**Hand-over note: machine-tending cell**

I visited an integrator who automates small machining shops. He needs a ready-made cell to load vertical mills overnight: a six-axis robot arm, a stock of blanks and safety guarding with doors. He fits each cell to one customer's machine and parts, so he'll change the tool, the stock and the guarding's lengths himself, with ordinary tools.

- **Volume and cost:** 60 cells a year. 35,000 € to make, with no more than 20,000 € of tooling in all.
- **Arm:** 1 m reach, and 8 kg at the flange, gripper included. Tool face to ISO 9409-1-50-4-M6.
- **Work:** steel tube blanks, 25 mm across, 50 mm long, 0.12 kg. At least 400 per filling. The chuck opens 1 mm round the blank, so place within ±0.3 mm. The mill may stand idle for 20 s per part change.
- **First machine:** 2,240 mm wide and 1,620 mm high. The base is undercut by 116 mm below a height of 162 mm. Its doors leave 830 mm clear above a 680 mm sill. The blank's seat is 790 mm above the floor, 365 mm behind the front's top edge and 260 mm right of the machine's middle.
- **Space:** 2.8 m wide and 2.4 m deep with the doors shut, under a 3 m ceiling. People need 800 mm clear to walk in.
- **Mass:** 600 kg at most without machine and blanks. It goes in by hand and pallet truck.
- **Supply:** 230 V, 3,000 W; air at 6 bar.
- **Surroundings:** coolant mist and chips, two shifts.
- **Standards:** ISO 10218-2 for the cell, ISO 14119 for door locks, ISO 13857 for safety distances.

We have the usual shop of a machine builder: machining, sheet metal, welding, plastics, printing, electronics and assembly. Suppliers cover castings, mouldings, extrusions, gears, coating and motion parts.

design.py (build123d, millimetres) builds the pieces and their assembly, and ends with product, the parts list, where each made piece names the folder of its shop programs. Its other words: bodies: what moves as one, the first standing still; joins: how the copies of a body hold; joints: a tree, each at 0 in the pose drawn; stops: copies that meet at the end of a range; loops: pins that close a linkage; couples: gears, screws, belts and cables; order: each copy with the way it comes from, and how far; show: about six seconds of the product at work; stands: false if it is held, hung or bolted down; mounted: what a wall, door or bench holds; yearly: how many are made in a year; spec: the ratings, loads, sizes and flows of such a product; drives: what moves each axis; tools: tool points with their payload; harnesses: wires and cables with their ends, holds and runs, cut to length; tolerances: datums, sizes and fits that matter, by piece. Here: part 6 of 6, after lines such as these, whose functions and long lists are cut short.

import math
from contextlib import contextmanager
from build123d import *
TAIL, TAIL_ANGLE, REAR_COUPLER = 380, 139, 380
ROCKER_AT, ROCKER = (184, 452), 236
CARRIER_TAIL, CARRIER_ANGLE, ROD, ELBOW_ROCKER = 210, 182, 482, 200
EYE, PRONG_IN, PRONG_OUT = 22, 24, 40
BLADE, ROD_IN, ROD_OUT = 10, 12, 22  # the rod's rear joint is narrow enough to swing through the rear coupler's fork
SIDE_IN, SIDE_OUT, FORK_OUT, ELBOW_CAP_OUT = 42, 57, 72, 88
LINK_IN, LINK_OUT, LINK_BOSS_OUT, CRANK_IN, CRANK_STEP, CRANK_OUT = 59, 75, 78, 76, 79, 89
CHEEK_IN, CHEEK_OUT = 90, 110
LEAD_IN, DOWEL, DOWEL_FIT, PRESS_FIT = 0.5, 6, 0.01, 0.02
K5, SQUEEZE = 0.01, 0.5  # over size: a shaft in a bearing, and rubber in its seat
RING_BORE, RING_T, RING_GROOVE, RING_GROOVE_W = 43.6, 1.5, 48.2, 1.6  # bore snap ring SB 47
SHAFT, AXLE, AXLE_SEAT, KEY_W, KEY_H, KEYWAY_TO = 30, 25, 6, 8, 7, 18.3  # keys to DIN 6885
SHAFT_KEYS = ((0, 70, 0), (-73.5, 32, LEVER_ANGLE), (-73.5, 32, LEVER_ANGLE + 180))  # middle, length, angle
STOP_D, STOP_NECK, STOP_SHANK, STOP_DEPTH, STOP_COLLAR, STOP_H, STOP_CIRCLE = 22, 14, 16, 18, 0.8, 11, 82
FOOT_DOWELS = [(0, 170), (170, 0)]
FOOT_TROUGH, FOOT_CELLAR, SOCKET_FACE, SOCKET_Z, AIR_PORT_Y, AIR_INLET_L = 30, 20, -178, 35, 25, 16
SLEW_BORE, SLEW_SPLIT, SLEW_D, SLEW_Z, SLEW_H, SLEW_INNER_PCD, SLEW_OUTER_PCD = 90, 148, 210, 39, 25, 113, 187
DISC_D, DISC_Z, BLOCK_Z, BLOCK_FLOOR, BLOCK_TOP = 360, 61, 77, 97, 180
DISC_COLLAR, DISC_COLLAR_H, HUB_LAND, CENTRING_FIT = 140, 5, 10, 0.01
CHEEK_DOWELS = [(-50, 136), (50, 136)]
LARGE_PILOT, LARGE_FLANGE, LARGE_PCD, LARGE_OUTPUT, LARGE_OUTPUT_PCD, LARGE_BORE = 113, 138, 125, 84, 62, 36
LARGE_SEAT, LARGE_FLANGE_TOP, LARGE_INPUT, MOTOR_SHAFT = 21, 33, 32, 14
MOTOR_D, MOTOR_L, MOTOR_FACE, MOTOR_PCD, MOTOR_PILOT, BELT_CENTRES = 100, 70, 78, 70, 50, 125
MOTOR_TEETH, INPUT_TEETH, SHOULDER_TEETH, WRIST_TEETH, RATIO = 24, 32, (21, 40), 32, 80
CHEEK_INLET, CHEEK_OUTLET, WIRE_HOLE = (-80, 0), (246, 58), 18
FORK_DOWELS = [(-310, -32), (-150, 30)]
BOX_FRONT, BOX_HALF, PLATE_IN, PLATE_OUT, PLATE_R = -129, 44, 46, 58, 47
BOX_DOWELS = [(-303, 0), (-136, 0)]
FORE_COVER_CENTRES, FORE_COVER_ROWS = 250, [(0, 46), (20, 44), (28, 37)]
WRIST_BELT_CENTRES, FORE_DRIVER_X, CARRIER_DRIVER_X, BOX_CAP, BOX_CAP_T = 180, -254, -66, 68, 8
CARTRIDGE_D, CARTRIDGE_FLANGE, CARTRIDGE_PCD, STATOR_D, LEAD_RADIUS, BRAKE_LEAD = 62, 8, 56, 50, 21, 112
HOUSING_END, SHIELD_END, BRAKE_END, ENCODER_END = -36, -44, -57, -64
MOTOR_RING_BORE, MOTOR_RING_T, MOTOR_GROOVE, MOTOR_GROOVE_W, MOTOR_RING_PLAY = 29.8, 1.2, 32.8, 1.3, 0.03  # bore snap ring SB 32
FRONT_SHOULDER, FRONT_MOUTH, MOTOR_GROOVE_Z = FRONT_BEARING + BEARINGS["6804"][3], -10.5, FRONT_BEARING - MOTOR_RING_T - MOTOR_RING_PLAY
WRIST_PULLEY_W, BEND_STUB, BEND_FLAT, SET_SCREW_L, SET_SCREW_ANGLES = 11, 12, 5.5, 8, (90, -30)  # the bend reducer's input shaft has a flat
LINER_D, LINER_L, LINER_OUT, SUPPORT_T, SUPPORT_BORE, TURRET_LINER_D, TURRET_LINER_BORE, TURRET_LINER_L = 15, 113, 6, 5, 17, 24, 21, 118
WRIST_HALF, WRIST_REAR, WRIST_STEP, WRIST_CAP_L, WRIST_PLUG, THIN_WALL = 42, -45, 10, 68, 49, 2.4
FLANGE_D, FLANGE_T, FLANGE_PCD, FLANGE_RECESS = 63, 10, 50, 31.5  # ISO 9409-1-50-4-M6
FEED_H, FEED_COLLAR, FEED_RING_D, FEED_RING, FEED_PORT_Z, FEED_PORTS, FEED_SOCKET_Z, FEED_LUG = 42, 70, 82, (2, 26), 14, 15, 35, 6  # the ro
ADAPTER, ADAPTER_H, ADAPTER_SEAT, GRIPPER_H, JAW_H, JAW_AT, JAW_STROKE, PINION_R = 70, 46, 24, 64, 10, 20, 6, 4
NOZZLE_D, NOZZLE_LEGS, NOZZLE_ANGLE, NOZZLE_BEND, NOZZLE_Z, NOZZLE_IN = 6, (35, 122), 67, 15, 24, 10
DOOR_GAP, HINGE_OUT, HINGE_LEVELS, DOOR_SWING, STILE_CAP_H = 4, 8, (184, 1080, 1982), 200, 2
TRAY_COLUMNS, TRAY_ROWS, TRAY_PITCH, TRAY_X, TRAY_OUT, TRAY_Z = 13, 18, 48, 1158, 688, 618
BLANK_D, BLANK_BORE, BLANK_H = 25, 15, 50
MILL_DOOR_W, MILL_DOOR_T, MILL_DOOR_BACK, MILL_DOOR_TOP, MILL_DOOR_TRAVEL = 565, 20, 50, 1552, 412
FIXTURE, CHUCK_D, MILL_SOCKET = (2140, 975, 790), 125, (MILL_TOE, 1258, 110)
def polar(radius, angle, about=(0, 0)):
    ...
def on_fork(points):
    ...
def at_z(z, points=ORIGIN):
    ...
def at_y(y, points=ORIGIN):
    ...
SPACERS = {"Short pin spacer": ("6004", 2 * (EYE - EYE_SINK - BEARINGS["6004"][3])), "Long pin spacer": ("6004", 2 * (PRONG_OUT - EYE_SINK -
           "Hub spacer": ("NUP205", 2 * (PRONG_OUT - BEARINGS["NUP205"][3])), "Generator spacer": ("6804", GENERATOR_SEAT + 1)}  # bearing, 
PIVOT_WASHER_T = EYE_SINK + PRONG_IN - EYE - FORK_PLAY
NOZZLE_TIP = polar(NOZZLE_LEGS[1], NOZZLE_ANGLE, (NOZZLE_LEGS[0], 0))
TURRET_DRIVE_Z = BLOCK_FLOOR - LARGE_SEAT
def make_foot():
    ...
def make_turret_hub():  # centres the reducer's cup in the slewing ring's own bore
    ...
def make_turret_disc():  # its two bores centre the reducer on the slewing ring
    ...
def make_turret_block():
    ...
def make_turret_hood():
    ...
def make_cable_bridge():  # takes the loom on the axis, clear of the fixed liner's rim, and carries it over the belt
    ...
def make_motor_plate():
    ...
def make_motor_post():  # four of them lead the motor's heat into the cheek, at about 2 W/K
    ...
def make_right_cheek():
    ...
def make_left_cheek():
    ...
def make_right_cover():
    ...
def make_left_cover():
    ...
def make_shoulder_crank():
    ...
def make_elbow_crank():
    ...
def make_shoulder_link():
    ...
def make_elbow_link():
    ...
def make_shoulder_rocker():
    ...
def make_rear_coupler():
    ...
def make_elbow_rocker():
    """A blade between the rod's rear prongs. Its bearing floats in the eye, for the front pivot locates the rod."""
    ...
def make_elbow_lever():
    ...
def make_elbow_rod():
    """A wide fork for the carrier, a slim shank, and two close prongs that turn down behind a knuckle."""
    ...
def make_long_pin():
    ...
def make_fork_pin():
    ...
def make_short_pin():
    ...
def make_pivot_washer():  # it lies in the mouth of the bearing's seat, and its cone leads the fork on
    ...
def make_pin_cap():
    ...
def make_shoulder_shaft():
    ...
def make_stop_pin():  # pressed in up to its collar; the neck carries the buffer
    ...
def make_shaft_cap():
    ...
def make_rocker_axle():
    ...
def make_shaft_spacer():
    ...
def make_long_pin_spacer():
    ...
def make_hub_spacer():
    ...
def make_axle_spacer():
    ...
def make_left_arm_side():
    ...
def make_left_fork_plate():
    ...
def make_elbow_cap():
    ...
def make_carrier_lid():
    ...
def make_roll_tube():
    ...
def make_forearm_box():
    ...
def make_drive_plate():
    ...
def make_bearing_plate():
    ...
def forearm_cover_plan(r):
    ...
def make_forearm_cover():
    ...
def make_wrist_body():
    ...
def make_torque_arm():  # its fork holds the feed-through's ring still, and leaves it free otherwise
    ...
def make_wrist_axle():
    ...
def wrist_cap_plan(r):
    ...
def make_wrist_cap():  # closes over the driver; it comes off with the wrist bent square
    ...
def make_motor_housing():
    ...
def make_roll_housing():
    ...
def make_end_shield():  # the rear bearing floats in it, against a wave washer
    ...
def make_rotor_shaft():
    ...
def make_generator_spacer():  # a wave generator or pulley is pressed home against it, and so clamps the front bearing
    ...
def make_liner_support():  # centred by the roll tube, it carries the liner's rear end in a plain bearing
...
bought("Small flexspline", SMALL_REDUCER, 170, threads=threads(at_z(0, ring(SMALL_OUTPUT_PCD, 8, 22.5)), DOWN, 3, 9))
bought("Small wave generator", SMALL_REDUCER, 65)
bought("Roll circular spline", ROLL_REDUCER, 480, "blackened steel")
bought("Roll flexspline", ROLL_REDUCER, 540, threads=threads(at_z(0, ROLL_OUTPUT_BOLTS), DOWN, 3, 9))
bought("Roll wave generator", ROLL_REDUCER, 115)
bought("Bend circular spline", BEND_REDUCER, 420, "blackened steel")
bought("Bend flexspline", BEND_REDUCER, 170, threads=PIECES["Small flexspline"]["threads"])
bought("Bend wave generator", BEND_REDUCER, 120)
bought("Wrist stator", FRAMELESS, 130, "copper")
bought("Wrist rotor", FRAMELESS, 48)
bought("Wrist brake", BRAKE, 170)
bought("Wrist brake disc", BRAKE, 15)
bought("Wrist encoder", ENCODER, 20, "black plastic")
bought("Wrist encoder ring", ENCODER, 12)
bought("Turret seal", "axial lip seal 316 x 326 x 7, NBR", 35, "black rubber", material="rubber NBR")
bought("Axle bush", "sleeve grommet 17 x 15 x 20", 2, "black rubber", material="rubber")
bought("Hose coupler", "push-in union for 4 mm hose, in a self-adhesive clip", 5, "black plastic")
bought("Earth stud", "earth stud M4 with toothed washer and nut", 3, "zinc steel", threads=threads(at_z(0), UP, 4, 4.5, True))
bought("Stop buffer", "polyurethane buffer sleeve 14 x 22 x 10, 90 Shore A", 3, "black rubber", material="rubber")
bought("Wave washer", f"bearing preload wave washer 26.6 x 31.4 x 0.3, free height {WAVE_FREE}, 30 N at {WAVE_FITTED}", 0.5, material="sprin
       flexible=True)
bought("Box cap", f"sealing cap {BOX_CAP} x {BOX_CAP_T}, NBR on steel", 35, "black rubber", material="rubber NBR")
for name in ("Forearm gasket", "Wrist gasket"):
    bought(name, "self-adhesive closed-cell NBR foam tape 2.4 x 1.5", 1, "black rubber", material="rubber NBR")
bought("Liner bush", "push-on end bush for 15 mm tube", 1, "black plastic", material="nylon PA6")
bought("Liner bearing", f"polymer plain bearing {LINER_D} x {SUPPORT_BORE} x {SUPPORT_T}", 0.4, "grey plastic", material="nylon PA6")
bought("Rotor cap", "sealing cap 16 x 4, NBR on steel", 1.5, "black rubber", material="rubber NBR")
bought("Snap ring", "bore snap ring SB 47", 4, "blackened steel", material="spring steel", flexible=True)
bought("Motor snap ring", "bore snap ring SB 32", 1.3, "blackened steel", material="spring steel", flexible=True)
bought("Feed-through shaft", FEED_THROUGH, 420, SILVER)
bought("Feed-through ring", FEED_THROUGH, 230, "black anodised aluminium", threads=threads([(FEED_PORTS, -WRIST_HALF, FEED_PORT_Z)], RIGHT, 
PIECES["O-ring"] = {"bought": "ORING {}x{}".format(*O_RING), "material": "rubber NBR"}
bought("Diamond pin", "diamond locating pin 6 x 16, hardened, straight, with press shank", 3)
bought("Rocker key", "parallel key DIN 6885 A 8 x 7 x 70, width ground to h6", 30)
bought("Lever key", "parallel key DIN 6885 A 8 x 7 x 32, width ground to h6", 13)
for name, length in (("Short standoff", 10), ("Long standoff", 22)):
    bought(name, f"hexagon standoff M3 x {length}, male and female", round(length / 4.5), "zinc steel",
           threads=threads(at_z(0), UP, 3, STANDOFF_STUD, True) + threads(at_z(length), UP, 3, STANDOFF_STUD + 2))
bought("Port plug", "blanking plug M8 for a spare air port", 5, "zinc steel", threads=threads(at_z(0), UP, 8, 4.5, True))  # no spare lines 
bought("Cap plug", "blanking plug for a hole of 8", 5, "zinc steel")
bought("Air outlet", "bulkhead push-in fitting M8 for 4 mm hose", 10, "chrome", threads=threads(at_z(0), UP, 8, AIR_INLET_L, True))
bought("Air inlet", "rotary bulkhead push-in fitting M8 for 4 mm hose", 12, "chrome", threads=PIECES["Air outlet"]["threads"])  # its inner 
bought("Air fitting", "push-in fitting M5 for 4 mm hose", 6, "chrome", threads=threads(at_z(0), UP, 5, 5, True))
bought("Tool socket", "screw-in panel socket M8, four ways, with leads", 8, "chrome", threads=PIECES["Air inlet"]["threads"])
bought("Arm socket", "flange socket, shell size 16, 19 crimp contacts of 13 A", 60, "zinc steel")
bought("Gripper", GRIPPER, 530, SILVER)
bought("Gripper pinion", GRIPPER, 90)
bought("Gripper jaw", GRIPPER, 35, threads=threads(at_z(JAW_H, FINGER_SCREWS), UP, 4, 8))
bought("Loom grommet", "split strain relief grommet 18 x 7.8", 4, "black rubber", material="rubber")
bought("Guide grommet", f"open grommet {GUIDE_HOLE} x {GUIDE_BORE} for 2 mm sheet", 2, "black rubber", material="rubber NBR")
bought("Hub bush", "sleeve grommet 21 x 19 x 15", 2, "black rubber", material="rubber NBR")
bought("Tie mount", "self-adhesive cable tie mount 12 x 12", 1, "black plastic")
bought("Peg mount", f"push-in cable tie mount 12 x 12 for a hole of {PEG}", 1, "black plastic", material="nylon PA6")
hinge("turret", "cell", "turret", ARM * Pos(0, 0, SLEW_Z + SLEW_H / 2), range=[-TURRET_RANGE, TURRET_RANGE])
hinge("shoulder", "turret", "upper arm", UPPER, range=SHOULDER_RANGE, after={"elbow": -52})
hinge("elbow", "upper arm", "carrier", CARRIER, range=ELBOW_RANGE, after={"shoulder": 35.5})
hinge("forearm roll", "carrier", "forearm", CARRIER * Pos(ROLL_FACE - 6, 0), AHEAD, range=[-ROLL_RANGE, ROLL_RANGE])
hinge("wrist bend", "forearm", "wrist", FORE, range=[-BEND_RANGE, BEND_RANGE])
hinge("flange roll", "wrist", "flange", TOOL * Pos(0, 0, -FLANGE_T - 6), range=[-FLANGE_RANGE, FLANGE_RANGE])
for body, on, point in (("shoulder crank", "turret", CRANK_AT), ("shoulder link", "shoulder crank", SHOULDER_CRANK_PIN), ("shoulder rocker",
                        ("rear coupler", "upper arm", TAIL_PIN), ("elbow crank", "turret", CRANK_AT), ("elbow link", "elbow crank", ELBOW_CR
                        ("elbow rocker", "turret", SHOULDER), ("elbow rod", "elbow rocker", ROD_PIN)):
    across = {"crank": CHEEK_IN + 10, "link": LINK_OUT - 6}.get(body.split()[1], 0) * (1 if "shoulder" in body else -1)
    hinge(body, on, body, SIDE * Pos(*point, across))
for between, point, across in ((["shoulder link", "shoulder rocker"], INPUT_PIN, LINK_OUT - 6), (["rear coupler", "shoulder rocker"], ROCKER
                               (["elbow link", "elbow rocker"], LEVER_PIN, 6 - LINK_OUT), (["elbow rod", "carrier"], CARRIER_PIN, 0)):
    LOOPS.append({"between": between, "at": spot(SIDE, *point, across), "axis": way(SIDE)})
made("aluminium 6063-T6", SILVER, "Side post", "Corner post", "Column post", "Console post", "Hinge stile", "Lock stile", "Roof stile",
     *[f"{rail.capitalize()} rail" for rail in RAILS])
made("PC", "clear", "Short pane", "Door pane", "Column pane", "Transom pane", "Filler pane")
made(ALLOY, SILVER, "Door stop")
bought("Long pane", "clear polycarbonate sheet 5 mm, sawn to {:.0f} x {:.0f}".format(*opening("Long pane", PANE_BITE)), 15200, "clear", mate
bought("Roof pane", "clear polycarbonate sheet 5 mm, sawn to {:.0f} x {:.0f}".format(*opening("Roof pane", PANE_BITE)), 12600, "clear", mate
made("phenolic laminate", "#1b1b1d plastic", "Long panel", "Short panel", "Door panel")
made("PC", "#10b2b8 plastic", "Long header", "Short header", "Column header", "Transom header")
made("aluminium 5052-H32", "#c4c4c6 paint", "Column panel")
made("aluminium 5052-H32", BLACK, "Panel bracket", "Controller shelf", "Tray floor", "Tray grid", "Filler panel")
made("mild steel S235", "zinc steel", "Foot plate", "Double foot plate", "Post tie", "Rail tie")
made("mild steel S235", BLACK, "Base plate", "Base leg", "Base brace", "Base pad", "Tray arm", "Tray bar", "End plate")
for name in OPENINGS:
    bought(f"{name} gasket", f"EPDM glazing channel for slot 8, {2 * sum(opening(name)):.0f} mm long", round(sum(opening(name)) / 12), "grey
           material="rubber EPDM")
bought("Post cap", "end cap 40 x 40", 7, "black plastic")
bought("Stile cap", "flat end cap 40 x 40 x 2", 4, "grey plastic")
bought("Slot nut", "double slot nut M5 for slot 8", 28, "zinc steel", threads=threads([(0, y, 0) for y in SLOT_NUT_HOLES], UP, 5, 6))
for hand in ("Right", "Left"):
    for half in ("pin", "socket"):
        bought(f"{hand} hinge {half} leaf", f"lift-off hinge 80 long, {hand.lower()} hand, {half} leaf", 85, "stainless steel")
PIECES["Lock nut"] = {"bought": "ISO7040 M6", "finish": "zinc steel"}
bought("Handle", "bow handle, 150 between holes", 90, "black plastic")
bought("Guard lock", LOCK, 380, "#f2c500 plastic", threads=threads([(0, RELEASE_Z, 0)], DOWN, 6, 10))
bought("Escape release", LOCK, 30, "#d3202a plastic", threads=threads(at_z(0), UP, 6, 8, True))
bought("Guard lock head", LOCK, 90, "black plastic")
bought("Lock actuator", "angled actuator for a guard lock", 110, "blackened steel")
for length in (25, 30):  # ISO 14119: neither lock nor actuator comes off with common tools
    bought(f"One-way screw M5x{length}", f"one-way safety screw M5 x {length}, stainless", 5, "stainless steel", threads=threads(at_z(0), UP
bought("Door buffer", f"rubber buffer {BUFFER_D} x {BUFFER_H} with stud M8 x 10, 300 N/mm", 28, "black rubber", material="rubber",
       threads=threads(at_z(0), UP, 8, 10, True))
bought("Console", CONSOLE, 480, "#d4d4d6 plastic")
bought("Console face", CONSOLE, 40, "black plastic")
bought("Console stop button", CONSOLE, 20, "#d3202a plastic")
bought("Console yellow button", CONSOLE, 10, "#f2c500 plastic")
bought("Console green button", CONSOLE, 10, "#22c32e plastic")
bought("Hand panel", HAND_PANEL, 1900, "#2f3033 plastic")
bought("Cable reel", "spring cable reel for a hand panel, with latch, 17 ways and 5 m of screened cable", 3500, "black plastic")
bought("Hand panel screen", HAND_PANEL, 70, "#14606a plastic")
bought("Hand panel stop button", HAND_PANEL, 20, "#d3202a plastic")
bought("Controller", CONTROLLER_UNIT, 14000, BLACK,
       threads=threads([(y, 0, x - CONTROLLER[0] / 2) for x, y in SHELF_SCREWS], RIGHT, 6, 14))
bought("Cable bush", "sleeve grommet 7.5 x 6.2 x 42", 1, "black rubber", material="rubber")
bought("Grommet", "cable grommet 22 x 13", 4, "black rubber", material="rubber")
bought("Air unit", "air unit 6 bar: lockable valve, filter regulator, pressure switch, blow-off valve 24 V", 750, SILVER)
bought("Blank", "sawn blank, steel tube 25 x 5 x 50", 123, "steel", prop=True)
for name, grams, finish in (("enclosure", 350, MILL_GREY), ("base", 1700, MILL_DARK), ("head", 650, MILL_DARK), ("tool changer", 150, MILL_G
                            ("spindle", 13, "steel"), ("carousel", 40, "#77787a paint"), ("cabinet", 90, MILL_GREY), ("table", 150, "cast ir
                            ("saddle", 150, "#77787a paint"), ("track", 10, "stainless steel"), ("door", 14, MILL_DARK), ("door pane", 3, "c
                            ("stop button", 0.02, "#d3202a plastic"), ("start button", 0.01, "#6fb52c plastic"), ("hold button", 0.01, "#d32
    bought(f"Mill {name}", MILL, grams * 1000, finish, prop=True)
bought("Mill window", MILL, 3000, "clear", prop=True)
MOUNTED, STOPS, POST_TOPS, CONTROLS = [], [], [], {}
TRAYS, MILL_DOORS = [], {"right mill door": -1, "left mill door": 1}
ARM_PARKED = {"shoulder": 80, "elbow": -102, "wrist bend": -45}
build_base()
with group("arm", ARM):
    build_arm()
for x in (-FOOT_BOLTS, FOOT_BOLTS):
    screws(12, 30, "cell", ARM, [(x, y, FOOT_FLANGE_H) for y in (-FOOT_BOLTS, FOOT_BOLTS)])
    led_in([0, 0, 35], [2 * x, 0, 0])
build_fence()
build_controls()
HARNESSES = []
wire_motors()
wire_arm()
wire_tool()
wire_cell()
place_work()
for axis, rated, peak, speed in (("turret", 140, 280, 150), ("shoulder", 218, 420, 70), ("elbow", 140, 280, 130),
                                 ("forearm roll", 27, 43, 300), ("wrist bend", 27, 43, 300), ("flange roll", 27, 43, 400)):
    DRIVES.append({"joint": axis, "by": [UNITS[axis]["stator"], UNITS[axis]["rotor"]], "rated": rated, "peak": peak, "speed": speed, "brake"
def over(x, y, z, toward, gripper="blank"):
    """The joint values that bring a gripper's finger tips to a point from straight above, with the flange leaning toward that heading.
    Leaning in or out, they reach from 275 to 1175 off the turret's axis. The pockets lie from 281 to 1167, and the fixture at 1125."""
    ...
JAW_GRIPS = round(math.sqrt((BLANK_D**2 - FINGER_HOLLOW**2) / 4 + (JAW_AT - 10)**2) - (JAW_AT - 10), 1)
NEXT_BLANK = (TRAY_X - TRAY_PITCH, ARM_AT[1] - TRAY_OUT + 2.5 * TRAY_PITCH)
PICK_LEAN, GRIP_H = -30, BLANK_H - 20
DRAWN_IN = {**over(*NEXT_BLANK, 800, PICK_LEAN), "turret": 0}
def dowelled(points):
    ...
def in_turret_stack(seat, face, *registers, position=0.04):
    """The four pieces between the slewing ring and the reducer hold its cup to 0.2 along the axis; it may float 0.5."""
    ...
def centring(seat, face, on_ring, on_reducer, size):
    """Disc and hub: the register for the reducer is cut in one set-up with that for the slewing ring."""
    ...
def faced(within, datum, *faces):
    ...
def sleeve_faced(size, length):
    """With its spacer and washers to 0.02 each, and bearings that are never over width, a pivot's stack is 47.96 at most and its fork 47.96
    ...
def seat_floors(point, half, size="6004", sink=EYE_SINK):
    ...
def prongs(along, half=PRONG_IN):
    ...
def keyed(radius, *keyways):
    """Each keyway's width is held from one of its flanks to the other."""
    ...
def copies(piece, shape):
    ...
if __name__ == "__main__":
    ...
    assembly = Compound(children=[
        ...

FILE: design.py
        *copies("Roll tube", make_roll_tube()),  # Roll tube
        *copies("Motor housing", make_motor_housing()),  # Motor housing
        *copies("Roll housing", make_roll_housing()),  # Roll housing
        *copies("Rotor shaft", make_rotor_shaft()),  # Rotor shaft
        *copies("End shield", make_end_shield()),  # End shield
        *copies("Generator spacer", make_generator_spacer()),  # Generator spacer
        *copies("Liner support", make_liner_support()),  # Liner support
        *copies("Wrist liner", make_wrist_liner()),  # Wrist liner
        *copies("Driver board", make_driver_board()),  # Driver board
        *copies("Forearm box", make_forearm_box()),  # Forearm box
        *copies("Wrist body", make_wrist_body()),  # Wrist body
        *copies("Drive plate", make_drive_plate()),  # Drive plate
        *copies("Wrist axle", make_wrist_axle()),  # Wrist axle
        *copies("Tool flange", make_tool_flange()),  # Tool flange
        *copies("Torque arm", make_torque_arm()),  # Torque arm
        *copies("Bearing plate", make_bearing_plate()),  # Bearing plate
        *copies("Shoulder shaft", make_shoulder_shaft()),  # Shoulder shaft
        *copies("Elbow rocker", make_elbow_rocker()),  # Elbow rocker
        *copies("Left arm side", make_left_arm_side()),  # Left arm side
        *copies("Left fork plate", make_left_fork_plate()),  # Left fork plate
        *copies("Shaft spacer", make_shaft_spacer()),  # Shaft spacer
        *copies("Elbow rod", make_elbow_rod()),  # Elbow rod
        *copies("Fork pin", make_fork_pin()),  # Fork pin
        *copies("Short pin", make_short_pin()),  # Short pin
        *copies("Pin cap", make_pin_cap()),  # Pin cap
        *copies("Pivot washer", make_pivot_washer()),  # Pivot washer
        *copies("Rear coupler", make_rear_coupler()),  # Rear coupler
        *copies("Long pin spacer", make_long_pin_spacer()),  # Long pin spacer
        *copies("Long pin", make_long_pin()),  # Long pin
        *copies("Shoulder rocker", make_shoulder_rocker()),  # Shoulder rocker
        *copies("Hub spacer", make_hub_spacer()),  # Hub spacer
        *copies("Rocker axle", make_rocker_axle()),  # Rocker axle
        *copies("Axle spacer", make_axle_spacer()),  # Axle spacer
        *copies("Right cheek", make_right_cheek()),  # Right cheek
        *copies("Stop pin", make_stop_pin()),  # Stop pin
        *copies("Motor plate", make_motor_plate()),  # Motor plate
        *copies("Motor post", make_motor_post()),  # Motor post
        *copies("Shoulder link", make_shoulder_link()),  # Shoulder link
        *copies("Shoulder crank", make_shoulder_crank()),  # Shoulder crank
        *copies("Shaft cap", make_shaft_cap()),  # Shaft cap
        *copies("Turret block", make_turret_block()),  # Turret block
        *copies("Cable bridge", make_cable_bridge()),  # Cable bridge
        *copies("Turret disc", make_turret_disc()),  # Turret disc
        *copies("Turret hub", make_turret_hub()),  # Turret hub
        *copies("Turret liner", make_turret_liner()),  # Turret liner
        *copies("Foot", make_foot()),  # Foot
        *copies("Left cheek", make_left_cheek()),  # Left cheek
        *copies("Elbow link", make_elbow_link()),  # Elbow link
        *copies("Elbow crank", make_elbow_crank()),  # Elbow crank
        *copies("Elbow lever", make_elbow_lever()),  # Elbow lever
        *copies("Gripper adapter", make_gripper_adapter()),  # Gripper adapter
        *copies("Nozzle", make_nozzle()),  # Nozzle
        *copies("Neck plate", make_neck_plate()),  # Neck plate
        *copies("Gripper head", make_gripper_head()),  # Gripper head
        *copies("Finger", make_finger()),  # Finger
        *copies("Turret hood", make_turret_hood()),  # Turret hood
        *copies("Right cover", make_right_cover()),  # Right cover
        *copies("Elbow cap", make_elbow_cap()),  # Elbow cap
        *copies("Forearm cover", make_forearm_cover()),  # Forearm cover
        *copies("Left cover", make_left_cover()),  # Left cover
        *copies("Carrier lid", make_carrier_lid()),  # Carrier lid
        *copies("Wrist cap", make_wrist_cap()),  # Wrist cap
        *copies("Foot plate", make_foot_plate()),  # Foot plate
        *copies("Corner post", make_corner_post()),  # Corner post
        *copies("Double foot plate", make_double_foot_plate()),  # Double foot plate
        *copies("Side post", make_side_post()),  # Side post
        *copies("Long rail", make_long_rail()),  # Long rail
        *copies("Long panel", make_long_panel()),  # Long panel
        *copies("Long pane", make_long_pane()),  # Long pane
        *copies("Long header", make_long_header()),  # Long header
        *copies("Short rail", make_short_rail()),  # Short rail
        *copies("Short panel", make_short_panel()),  # Short panel
        *copies("Short pane", make_short_pane()),  # Short pane
        *copies("Short header", make_short_header()),  # Short header
        *copies("Post tie", make_post_tie()),  # Post tie
        *copies("Rail tie", make_rail_tie()),  # Rail tie
        *copies("Filler panel", make_filler_panel()),  # Filler panel
        *copies("Filler pane", make_filler_pane()),  # Filler pane
        *copies("Door stop", make_door_stop()),  # Door stop
        *copies("Console post", make_console_post()),  # Console post
        *copies("Column post", make_column_post()),  # Column post
        *copies("Column rail", make_column_rail()),  # Column rail
        *copies("Column panel", make_column_panel()),  # Column panel
        *copies("Column pane", make_column_pane()),  # Column pane
        *copies("Column header", make_column_header()),  # Column header
        *copies("Hinge stile", make_hinge_stile()),  # Hinge stile
        *copies("Lock stile", make_lock_stile()),  # Lock stile
        *copies("Door rail", make_door_rail()),  # Door rail
        *copies("Door panel", make_door_panel()),  # Door panel
        *copies("Door pane", make_door_pane()),  # Door pane
        *copies("Transom rail", make_transom_rail()),  # Transom rail
        *copies("Transom pane", make_transom_pane()),  # Transom pane
        *copies("Transom header", make_transom_header()),  # Transom header
        *copies("Roof stile", make_roof_stile()),  # Roof stile
        *copies("Roof rail", make_roof_rail()),  # Roof rail
        *copies("Roof pane", make_roof_pane()),  # Roof pane
        *copies("Controller shelf", make_controller_shelf()),  # Controller shelf
        *copies("Panel bracket", make_panel_bracket()),  # Panel bracket
        *copies("Air unit", make_air_unit()),  # Air unit
        *copies("Bearing 6006 outer", make_outer_ring("6006")),  # Bearing 6006 outer
        *copies("Bearing 6006 inner", make_inner_ring("6006")),  # Bearing 6006 inner
        *copies("Tie mount", make_tie_mount()),  # Tie mount
        *copies("Peg mount", make_tie_mount(peg=True)),  # Peg mount
        *copies("Port plug", make_port_plug()),  # Port plug
        *copies("Bearing 6004 outer", make_outer_ring("6004")),  # Bearing 6004 outer
        *copies("Bearing 6004 inner", make_inner_ring("6004")),  # Bearing 6004 inner
        *copies("Bearing 3004 outer", make_outer_ring("3004")),  # Bearing 3004 outer
        *copies("Bearing 3004 inner", make_inner_ring("3004")),  # Bearing 3004 inner
        *copies("Bearing 6804 outer", make_outer_ring("6804")),  # Bearing 6804 outer
        *copies("Bearing 6804 inner", make_inner_ring("6804")),  # Bearing 6804 inner
        *copies("Wrist stator", make_ring(33, STATOR_D, -32, -11)),  # Wrist stator
        *copies("Wrist rotor", make_ring(23.04, 32, -30, -13)),  # Wrist rotor
        *copies("Wrist brake", make_wrist_brake()),  # Wrist brake
        *copies("Wrist brake disc", make_ring(20 - PRESS_FIT, 36, SHIELD_END - 4.5, SHIELD_END - 0.5)),  # Wrist brake disc
        *copies("Wrist encoder", make_wrist_encoder()),  # Wrist encoder
        *copies("Wrist encoder ring", make_ring(20.05, 36, BRAKE_END - 4.5, BRAKE_END - 0.5)),  # Wrist encoder ring
        *copies("Small circular spline", make_small_circular_spline()),  # Small circular spline
        *copies("Small flexspline", make_small_flexspline()),  # Small flexspline
        *copies("Small wave generator", make_ring(20 - PRESS_FIT, 40.2, 0, 9)),  # Small wave generator
        *copies("Roll circular spline", make_roll_circular_spline()),  # Roll circular spline
        *copies("Roll flexspline", make_roll_flexspline()),  # Roll flexspline
        *copies("Roll wave generator", make_ring(20 - PRESS_FIT, 50.2, 0, 9)),  # Roll wave generator
        *copies("Wave washer", make_wave_washer()),  # Wave washer
        *copies("Liner bush", make_liner_bush()),  # Liner bush
        *copies("Liner bearing", make_ring(LINER_D + 0.1, SUPPORT_BORE + 0.06, ENCODER_END - SUPPORT_T, ENCODER_END)),  # Liner bearing
        *copies("Rotor cap", make_ring(0, 16 + SQUEEZE / 2, 5, 9)),  # Rotor cap
        *copies("Box cap", make_ring(0, BOX_CAP + SQUEEZE, -BOX_CAP_T, 0)),  # Box cap
        *copies("Feed-through shaft", make_feed_shaft()),  # Feed-through shaft
        *copies("Feed-through ring", make_feed_ring()),  # Feed-through ring
        *copies("O-ring", make_o_ring()),  # O-ring
        *copies("Wrist gasket", make_foam_gasket(wrist_cap_plan, WRIST_HALF)),  # Wrist gasket
        *copies("Forearm gasket", make_foam_gasket(forearm_cover_plan, FORE_COVER_ROWS[0][1])),  # Forearm gasket
        *copies("Short standoff", make_standoff(10)),  # Short standoff
        *copies("Bend circular spline", make_small_circular_spline(20.2)),  # Bend circular spline
        *copies("Bend flexspline", make_small_flexspline()),  # Bend flexspline
        *copies("Bend wave generator", make_bend_wave_generator()),  # Bend wave generator
        *copies("Axle bush", make_sleeve_grommet(17, 20)),  # Axle bush
        *copies("Air fitting", make_air_fitting(5, 9)),  # Air fitting
        *copies("Air outlet", make_air_fitting(8, 12, AIR_INLET_L)),  # Air outlet
        *copies("Tool socket", make_tool_socket()),  # Tool socket
        *copies("Wrist pulley", make_pulley(WRIST_TEETH, 3, 20 - PRESS_FIT, WRIST_PULLEY_W, True)),  # Wrist pulley
        *copies("Bend pulley", make_bend_pulley()),  # Bend pulley
        *copies("Set screw", make_set_screw()),  # Set screw
        *copies("Wrist belt", make_belt(WRIST_BELT_CENTRES, WRIST_TEETH, WRIST_TEETH, 3, 9)),  # Wrist belt
        *copies("Bearing 6805 outer", make_outer_ring("6805")),  # Bearing 6805 outer
        *copies("Bearing 6805 inner", make_inner_ring("6805")),  # Bearing 6805 inner
        *copies("Rocker key", make_key(SHAFT_KEYS[0][1])),  # Rocker key
        *copies("Lever key", make_key(SHAFT_KEYS[1][1])),  # Lever key
        *copies("Bearing NUP205 outer", make_outer_ring("NUP205")),  # Bearing NUP205 outer
        *copies("Bearing NUP205 inner", make_inner_ring("NUP205")),  # Bearing NUP205 inner
        *copies("Bearing NUP204 outer", make_outer_ring("NUP204")),  # Bearing NUP204 outer
        *copies("Bearing NUP204 inner", make_inner_ring("NUP204")),  # Bearing NUP204 inner
        *copies("Snap ring", make_snap_ring(RING_BORE, RING_GROOVE, RING_T)),  # Snap ring
        *copies("Motor snap ring", make_snap_ring(MOTOR_RING_BORE, MOTOR_GROOVE, MOTOR_RING_T)),  # Motor snap ring
        *copies("Stop buffer", make_ring(STOP_NECK - SQUEEZE, STOP_D, STOP_COLLAR, STOP_H)),  # Stop buffer
        *copies("Large circular spline", make_large_circular_spline()),  # Large circular spline
        *copies("Large flexspline", make_large_flexspline()),  # Large flexspline
        *copies("Large wave generator", make_large_wave_generator()),  # Large wave generator
        *copies("Turret circular spline", make_large_circular_spline(with_bearing=False)),  # Turret circular spline
        *copies("Turret flexspline", make_large_flexspline()),  # Turret flexspline
        *copies("Turret wave generator", make_large_wave_generator()),  # Turret wave generator
        *copies("Servo stator", make_servo_stator()),  # Servo stator
        *copies("Servo rotor", make_servo_rotor()),  # Servo rotor
        *copies("Servo brake", make_ring(MOTOR_SHAFT + 0.2, 92, -60, -46)),  # Servo brake
        *copies("Servo encoder", make_servo_encoder()),  # Servo encoder
        *copies("Motor pulley", make_pulley(MOTOR_TEETH, 5, MOTOR_SHAFT - PRESS_FIT, 17, True)),  # Motor pulley
        *copies("Input pulley", make_pulley(INPUT_TEETH, 5, LARGE_INPUT - PRESS_FIT, 17, False)),  # Input pulley
        *copies("Drive belt", make_belt(BELT_CENTRES, MOTOR_TEETH, INPUT_TEETH, 5, 15)),  # Drive belt
        *copies("Shoulder motor pulley", make_pulley(SHOULDER_TEETH[0], 5, MOTOR_SHAFT - PRESS_FIT, 17, True)),  # Shoulder motor pulley
        *copies("Shoulder input pulley", make_pulley(SHOULDER_TEETH[1], 5, LARGE_INPUT - PRESS_FIT, 17, False)),  # Shoulder input pulley
        *copies("Shoulder belt", make_belt(BELT_CENTRES, *SHOULDER_TEETH, 5, 15)),  # Shoulder belt
        *copies("Hose coupler", make_hose_coupler()),  # Hose coupler
        *copies("Loom grommet", make_loom_grommet(WIRE_HOLE, 7.8)),  # Loom grommet
        *copies("Guide grommet", make_guide_grommet()),  # Guide grommet
        *copies("Hub bush", make_sleeve_grommet(TURRET_LINER_BORE, 15)),  # Hub bush
        *copies("Long standoff", make_standoff(22)),  # Long standoff
        *copies("Slewing outer ring", make_slewing_outer()),  # Slewing outer ring
        *copies("Slewing inner ring", make_slewing_inner()),  # Slewing inner ring
        *copies("Turret seal", make_turret_seal()),  # Turret seal
        *copies("Arm socket", make_arm_socket()),  # Arm socket
        *copies("Air inlet", make_air_fitting(8, 12, AIR_INLET_L)),  # Air inlet
        *copies("Gripper", make_gripper()),  # Gripper
        *copies("Gripper pinion", make_gripper_pinion()),  # Gripper pinion
        *copies("Gripper jaw", make_gripper_jaw()),  # Gripper jaw
        *copies("Cap plug", make_port_plug()),  # Cap plug
        *copies("Long panel gasket", make_gasket("Long panel")),  # Long panel gasket
        *copies("Long pane gasket", make_gasket("Long pane")),  # Long pane gasket
        *copies("Short panel gasket", make_gasket("Short panel")),  # Short panel gasket
        *copies("Short pane gasket", make_gasket("Short pane")),  # Short pane gasket
        *copies("Slot nut", make_slot_nut()),  # Slot nut
        *copies("Column panel gasket", make_gasket("Column panel")),  # Column panel gasket
        *copies("Column pane gasket", make_gasket("Column pane")),  # Column pane gasket
        *copies("Right hinge pin leaf", make_hinge_leaf(-1, True)),  # Right hinge pin leaf
        *copies("Door panel gasket", make_gasket("Door panel")),  # Door panel gasket
        *copies("Door pane gasket", make_gasket("Door pane")),  # Door pane gasket
        *copies("Right hinge socket leaf", make_hinge_leaf(1, False)),  # Right hinge socket leaf
        *copies("Handle", make_handle()),  # Handle
        *copies("Cable bush", make_cable_bush()),  # Cable bush
        *copies("Guard lock", make_guard_lock()),  # Guard lock
        *copies("Guard lock head", make_guard_lock_head()),  # Guard lock head
        *copies("Escape release", make_escape_release()),  # Escape release
        *copies("Cable reel", make_cable_reel()),  # Cable reel
        *copies("Lock actuator", make_lock_actuator()),  # Lock actuator
        *copies("Door buffer", make_door_buffer()),  # Door buffer
        *copies("One-way screw M5x25", make_one_way_screw(25)),  # One-way screw M5x25
        *copies("One-way screw M5x30", make_one_way_screw(30)),  # One-way screw M5x30
        *copies("Transom pane gasket", make_gasket("Transom pane")),  # Transom pane gasket
        *copies("Roof pane gasket", make_gasket("Roof pane")),  # Roof pane gasket
        *copies("Left hinge pin leaf", make_hinge_leaf(1, True)),  # Left hinge pin leaf
        *copies("Left hinge socket leaf", make_hinge_leaf(-1, False)),  # Left hinge socket leaf
        *copies("Post cap", make_post_cap()),  # Post cap
        *copies("Stile cap", make_post_cap(STILE_CAP_H)),  # Stile cap
        *copies("Controller", make_controller()),  # Controller
        *copies("Console", make_console()),  # Console
        *copies("Console face", make_console_face()),  # Console face
        *copies("Console yellow button", make_button()),  # Console yellow button
        *copies("Console stop button", make_stop_button()),  # Console stop button
        *copies("Console green button", make_button()),  # Console green button
        *copies("Grommet", make_grommet()),  # Grommet
        *copies("Hand panel", make_hand_panel()),  # Hand panel
        *copies("Hand panel screen", make_hand_panel_screen()),  # Hand panel screen
        *copies("Hand panel stop button", make_stop_button()),  # Hand panel stop button
        *copies("Earth stud", make_earth_stud()),  # Earth stud
        *copies("Blank", make_ring(BLANK_BORE, BLANK_D, 0, BLANK_H)),  # Blank
        *copies("Mill base", make_mill_base()),  # Mill base
        *copies("Mill enclosure", make_mill_enclosure()),  # Mill enclosure
        *copies("Mill window", make_mill_window()),  # Mill window
        *copies("Mill head", make_mill_head()),  # Mill head
        *copies("Mill tool changer", make_mill_tool_changer()),  # Mill tool changer

        *copies("Mill cabinet", make_mill_cabinet()),  # Mill cabinet
        *copies("Mill table", make_mill_table()),  # Mill table
        *copies("Mill saddle", make_mill_saddle()),  # Mill saddle
        *copies("Mill track", make_mill_track()),  # Mill track
        *copies("Mill door", make_mill_door()),  # Mill door
        *copies("Mill door pane", make_mill_door_pane()),  # Mill door pane
        *copies("Mill door handle", make_mill_door_handle()),  # Mill door handle
        *copies("Mill pendant", make_mill_pendant()),  # Mill pendant
        *copies("Mill spindle", make_mill_spindle()),  # Mill spindle
        *copies("Mill carousel", make_mill_carousel()),  # Mill carousel
        *copies("Mill stop button", make_stop_button()),  # Mill stop button
        *copies("Mill start button", make_button()),  # Mill start button
        *copies("Mill hold button", make_button()),  # Mill hold button
        *copies("Button screw M4x10", make_screw("ISO7380", 4, 10)),  # Button screw M4x10
        *copies("Dowel 6x16", make_dowel(16)),  # Dowel 6x16
        *copies("Diamond pin", make_diamond_pin()),  # Diamond pin
        *copies("Cap screw M6x16", make_screw("ISO4762", 6, 16)),  # Cap screw M6x16
        *copies("Button screw M4x16", make_screw("ISO7380", 4, 16)),  # Button screw M4x16
        *copies("Dowel 6x30", make_dowel(30)),  # Dowel 6x30
        *copies("Cap screw M6x35", make_screw("ISO4762", 6, 35)),  # Cap screw M6x35
        *copies("Cap screw M5x20", make_screw("ISO4762", 5, 20)),  # Cap screw M5x20
        *copies("Cap screw M3x35", make_screw("ISO4762", 3, 35)),  # Cap screw M3x35
        *copies("Cap screw M4x25", make_screw("ISO4762", 4, 25)),  # Cap screw M4x25
        *copies("Cap screw M3x6", make_screw("ISO4762", 3, 6)),  # Cap screw M3x6
        *copies("Cap screw M3x20", make_screw("ISO4762", 3, 20)),  # Cap screw M3x20
        *copies("Cap screw M4x20", make_screw("ISO4762", 4, 20)),  # Cap screw M4x20
        *copies("Cap screw M3x12", make_screw("ISO4762", 3, 12)),  # Cap screw M3x12
        *copies("Cap screw M5x16", make_screw("ISO4762", 5, 16)),  # Cap screw M5x16
        *copies("Cap screw M4x16", make_screw("ISO4762", 4, 16)),  # Cap screw M4x16
        *copies("Countersunk screw M5x12", make_screw("ISO10642", 5, 12)),  # Countersunk screw M5x12
        *copies("Cap screw M6x25", make_screw("ISO4762", 6, 25)),  # Cap screw M6x25
        *copies("Cap screw M5x12", make_screw("ISO4762", 5, 12)),  # Cap screw M5x12
        *copies("Cap screw M8x20", make_screw("ISO4762", 8, 20)),  # Cap screw M8x20
        *copies("Countersunk screw M8x20", make_screw("ISO10642", 8, 20)),  # Countersunk screw M8x20
        *copies("Button screw M3x8", make_screw("ISO7380", 3, 8)),  # Button screw M3x8
        *copies("Cap screw M6x20", make_screw("ISO4762", 6, 20)),  # Cap screw M6x20
        *copies("Cap screw M8x25", make_screw("ISO4762", 8, 25)),  # Cap screw M8x25
        *copies("Cap screw M3x8", make_screw("ISO4762", 3, 8)),  # Cap screw M3x8
        *copies("Cap screw M8x35", make_screw("ISO4762", 8, 35)),  # Cap screw M8x35
        *copies("Cap screw M8x70", make_screw("ISO4762", 8, 70)),  # Cap screw M8x70
        *copies("Cap screw M10x25", make_screw("ISO4762", 10, 25)),  # Cap screw M10x25
        *copies("Cap screw M4x12", make_screw("ISO4762", 4, 12)),  # Cap screw M4x12
        *copies("Cap screw M4x10", make_screw("ISO4762", 4, 10)),  # Cap screw M4x10
        *copies("Countersunk screw M3x10", make_screw("ISO10642", 3, 10)),  # Countersunk screw M3x10
        *copies("Button screw M3x10", make_screw("ISO7380", 3, 10)),  # Button screw M3x10
        *copies("Cap screw M12x30", make_screw("ISO4762", 12, 30)),  # Cap screw M12x30
        *copies("Button screw M8x20", make_screw("ISO7380", 8, 20)),  # Button screw M8x20
        *copies("Button screw M5x14", make_screw("ISO7380", 5, 14)),  # Button screw M5x14
        *copies("Button screw M5x25", make_screw("ISO7380", 5, 25)),  # Button screw M5x25
        *copies("Button screw M6x12", make_screw("ISO7380", 6, 12)),  # Button screw M6x12
        *copies("Button screw M6x20", make_screw("ISO7380", 6, 20)),  # Button screw M6x20
        *copies("Countersunk screw M12x40", make_screw("ISO10642", 12, 40)),  # Countersunk screw M12x40
        *copies("Button screw M6x16", make_screw("ISO7380", 6, 16)),  # Button screw M6x16
        *copies("Cap screw M5x75", make_screw("ISO4762", 5, 75)),  # Cap screw M5x75
        *copies("Cap screw M3x30", make_screw("ISO4762", 3, 30)),  # Cap screw M3x30
        *copies("Cap screw M3x40", make_screw("ISO4762", 3, 40)),  # Cap screw M3x40
        *copies("Cap screw M5x35", make_screw("ISO4762", 5, 35)),  # Cap screw M5x35
        *copies("Cap screw M6x75", make_screw("ISO4762", 6, 75)),  # Cap screw M6x75
        *copies("Button screw M4x8", make_screw("ISO7380", 4, 8)),  # Button screw M4x8
        *copies("Lock nut", make_lock_nut()),  # Lock nut
    ])

product = {
    "name": "Machine tending cell with six-axis linkage robot arm",
    "yearly": 60,
    "pieces": {name: PIECES[name] for name in PLACES},
    "bodies": BODIES,
    "joins": JOINS,
    "joints": JOINTS,
    "stops": STOPS,
    "loops": LOOPS,
    "couples": COUPLES,
    "drives": DRIVES,
    "tools": [{"on": "Tool flange-1", "at": spot(TOOL), "payload_kg": 8}],
    "harnesses": HARNESSES,
    "order": BENCH[0],
    "stands": False,
    "mounted": MOUNTED,  # on the site's floor anchors
    "show": [
        {"move": {"shoulder": 24, "elbow": -20, "blank jaw": JAW_STROKE, "part jaw": JAW_STROKE}, "seconds": 0.4},
        {"move": DRAWN_IN, "seconds": 0.8},
        {"move": over(*NEXT_BLANK, 800, PICK_LEAN), "seconds": 0.9},
        {"move": over(*NEXT_BLANK, TRAY_Z + BLANK_H + 10, PICK_LEAN), "seconds": 0.3},
        {"move": over(*NEXT_BLANK, TRAY_Z + GRIP_H, PICK_LEAN), "seconds": 0.3},
        {"move": {"blank jaw": JAW_GRIPS}, "seconds": 0.2},
        {"move": over(*NEXT_BLANK, TRAY_Z + BLANK_H + 10, PICK_LEAN), "seconds": 0.2},
        {"move": over(*NEXT_BLANK, 800, PICK_LEAN), "seconds": 0.3},
        {"move": DRAWN_IN, "seconds": 0.9},
        {"move": over(*FIXTURE[:2], FIXTURE[2] + 110, 0, "part"), "seconds": 0.9},
        {"move": over(*FIXTURE[:2], FIXTURE[2] + GRIP_H, 0, "part"), "seconds": 0.3},
        {"move": {"part jaw": JAW_GRIPS}, "seconds": 0.2},
        {"move": over(*FIXTURE[:2], FIXTURE[2] + 110, 0, "part"), "seconds": 0.3},
        {"move": over(*FIXTURE[:2], FIXTURE[2] + 110, 0), "seconds": 0.7},
        {"move": over(*FIXTURE[:2], FIXTURE[2] + GRIP_H, 0), "seconds": 0.3},
        {"move": {"blank jaw": JAW_STROKE}, "seconds": 0.2},
        {"move": over(*FIXTURE[:2], FIXTURE[2] + 110, 0), "seconds": 0.3},
        {"move": ARM_PARKED, "seconds": 1},
        {"move": dict.fromkeys(MILL_DOORS, MILL_DOOR_TRAVEL), "seconds": 0.8},
    ],
    "tolerances": {"Arm web": dowelled(at_z(SIDE_IN - 4, FORK_DOWELS) + at_z(4 - SIDE_IN, FORK_DOWELS)),
                   "Right arm side": dowelled(at_z(4, on_fork(FORK_DOWELS))), "Left arm side": dowelled(at_z(-4, on_fork(FORK_DOWELS))),
                   "Right fork plate": dowelled(at_z(4, FORK_DOWELS)), "Left fork plate": dowelled(at_z(-4, FORK_DOWELS)),
                   "Forearm box": dowelled(at_z(PLATE_IN - 4, BOX_DOWELS) + at_z(4 - PLATE_IN, BOX_DOWELS)),
                   "Drive plate": dowelled(at_z(4, BOX_DOWELS)), "Bearing plate": dowelled(at_z(4, BOX_DOWELS)),
                   "Turret block": in_turret_stack((0, 80, BLOCK_Z), (0, 65, BLOCK_FLOOR), ((0, DISC_COLLAR / 2, BLOCK_Z + 3), "H7"),
                                                   *[(point, "H7") for y in (CHEEK_IN - 4, 4 - CHEEK_IN) for point in at_y(y, CHEEK_DOWELS)]),
                   "Turret disc": centring((0, 100, SLEW_Z + SLEW_H - DISC_Z), (0, 80, BLOCK_Z - DISC_Z), (0, SLEW_D / 2, 2), (0, LARGE_PILOT / 2, 10), "H7"),
                   "Turret hub": centring((38, 0, 0), (38, 0, TURRET_DRIVE_Z - SLEW_Z - 5), (SLEW_BORE / 2, 0, HUB_LAND / 2),
                                          (LARGE_BORE / 2, 0, TURRET_DRIVE_Z - SLEW_Z - 3), "h6"),
                   **{name: sleeve_faced(*size) for name, size in SPACERS.items()}, "Pivot washer": sleeve_faced("6004", PIVOT_WASHER_T),
                   **dict.fromkeys(("Motor housing", "Roll housing"), faced(0.02, (15, 0, FRONT_SHOULDER), (MOTOR_GROOVE / 2 - 0.2, 0, MOTOR_GROOVE_Z))),
                   "Carrier": faced(0.1, *seat_floors(polar(CARRIER_TAIL, CARRIER_ANGLE), EYE)),
                   "Shoulder rocker": faced(0.1, *seat_floors((0, 0), PRONG_OUT, "NUP205", 0), *seat_floors((ROCKER, 0), EYE)),
                   "Rear coupler": faced(0.035, *prongs(REAR_COUPLER), *seat_floors((0, 0), PRONG_OUT)), "Elbow rod": faced(0.04, *prongs(ROD), *prongs(0, ROD_IN)),
                   "Shoulder shaft": keyed(SHAFT / 2 - 2, *[(z, angle) for z, _, angle in SHAFT_KEYS]),
                   "Elbow rocker": keyed(SHAFT / 2 + 2, (0, 0)), "Elbow lever": keyed(SHAFT / 2 + 2, (CRANK_STEP, 0), (CRANK_STEP, 180)),
                   "Foot": in_turret_stack((0, 68, SLEW_Z), (40, 0, SLEW_Z + 5), ((*FOOT_DOWELS[0], 4), "H7")),
                   "Right cheek": dowelled(at_z(4, CHEEK_DOWELS)), "Left cheek": dowelled(at_z(-4, CHEEK_DOWELS)),
                   "Tool flange": dowelled([(FLANGE_PCD / 2, 0, 4)]), "Gripper adapter": dowelled([(FLANGE_PCD / 2, 0, 4)])},
    "spec": {"grams": 508000,
             "volts": 230, "watts": 3000,
             "flows": [{"of": "air", "bar": 6, "in": spot(TOOL, FEED_PORTS, -WRIST_HALF - 3, FEED_PORT_Z),
                        "out": spot(PLACES["Nozzle"][0], 0, *polar(-2, NOZZLE_ANGLE, NOZZLE_TIP)), "bore": 2}]},
}
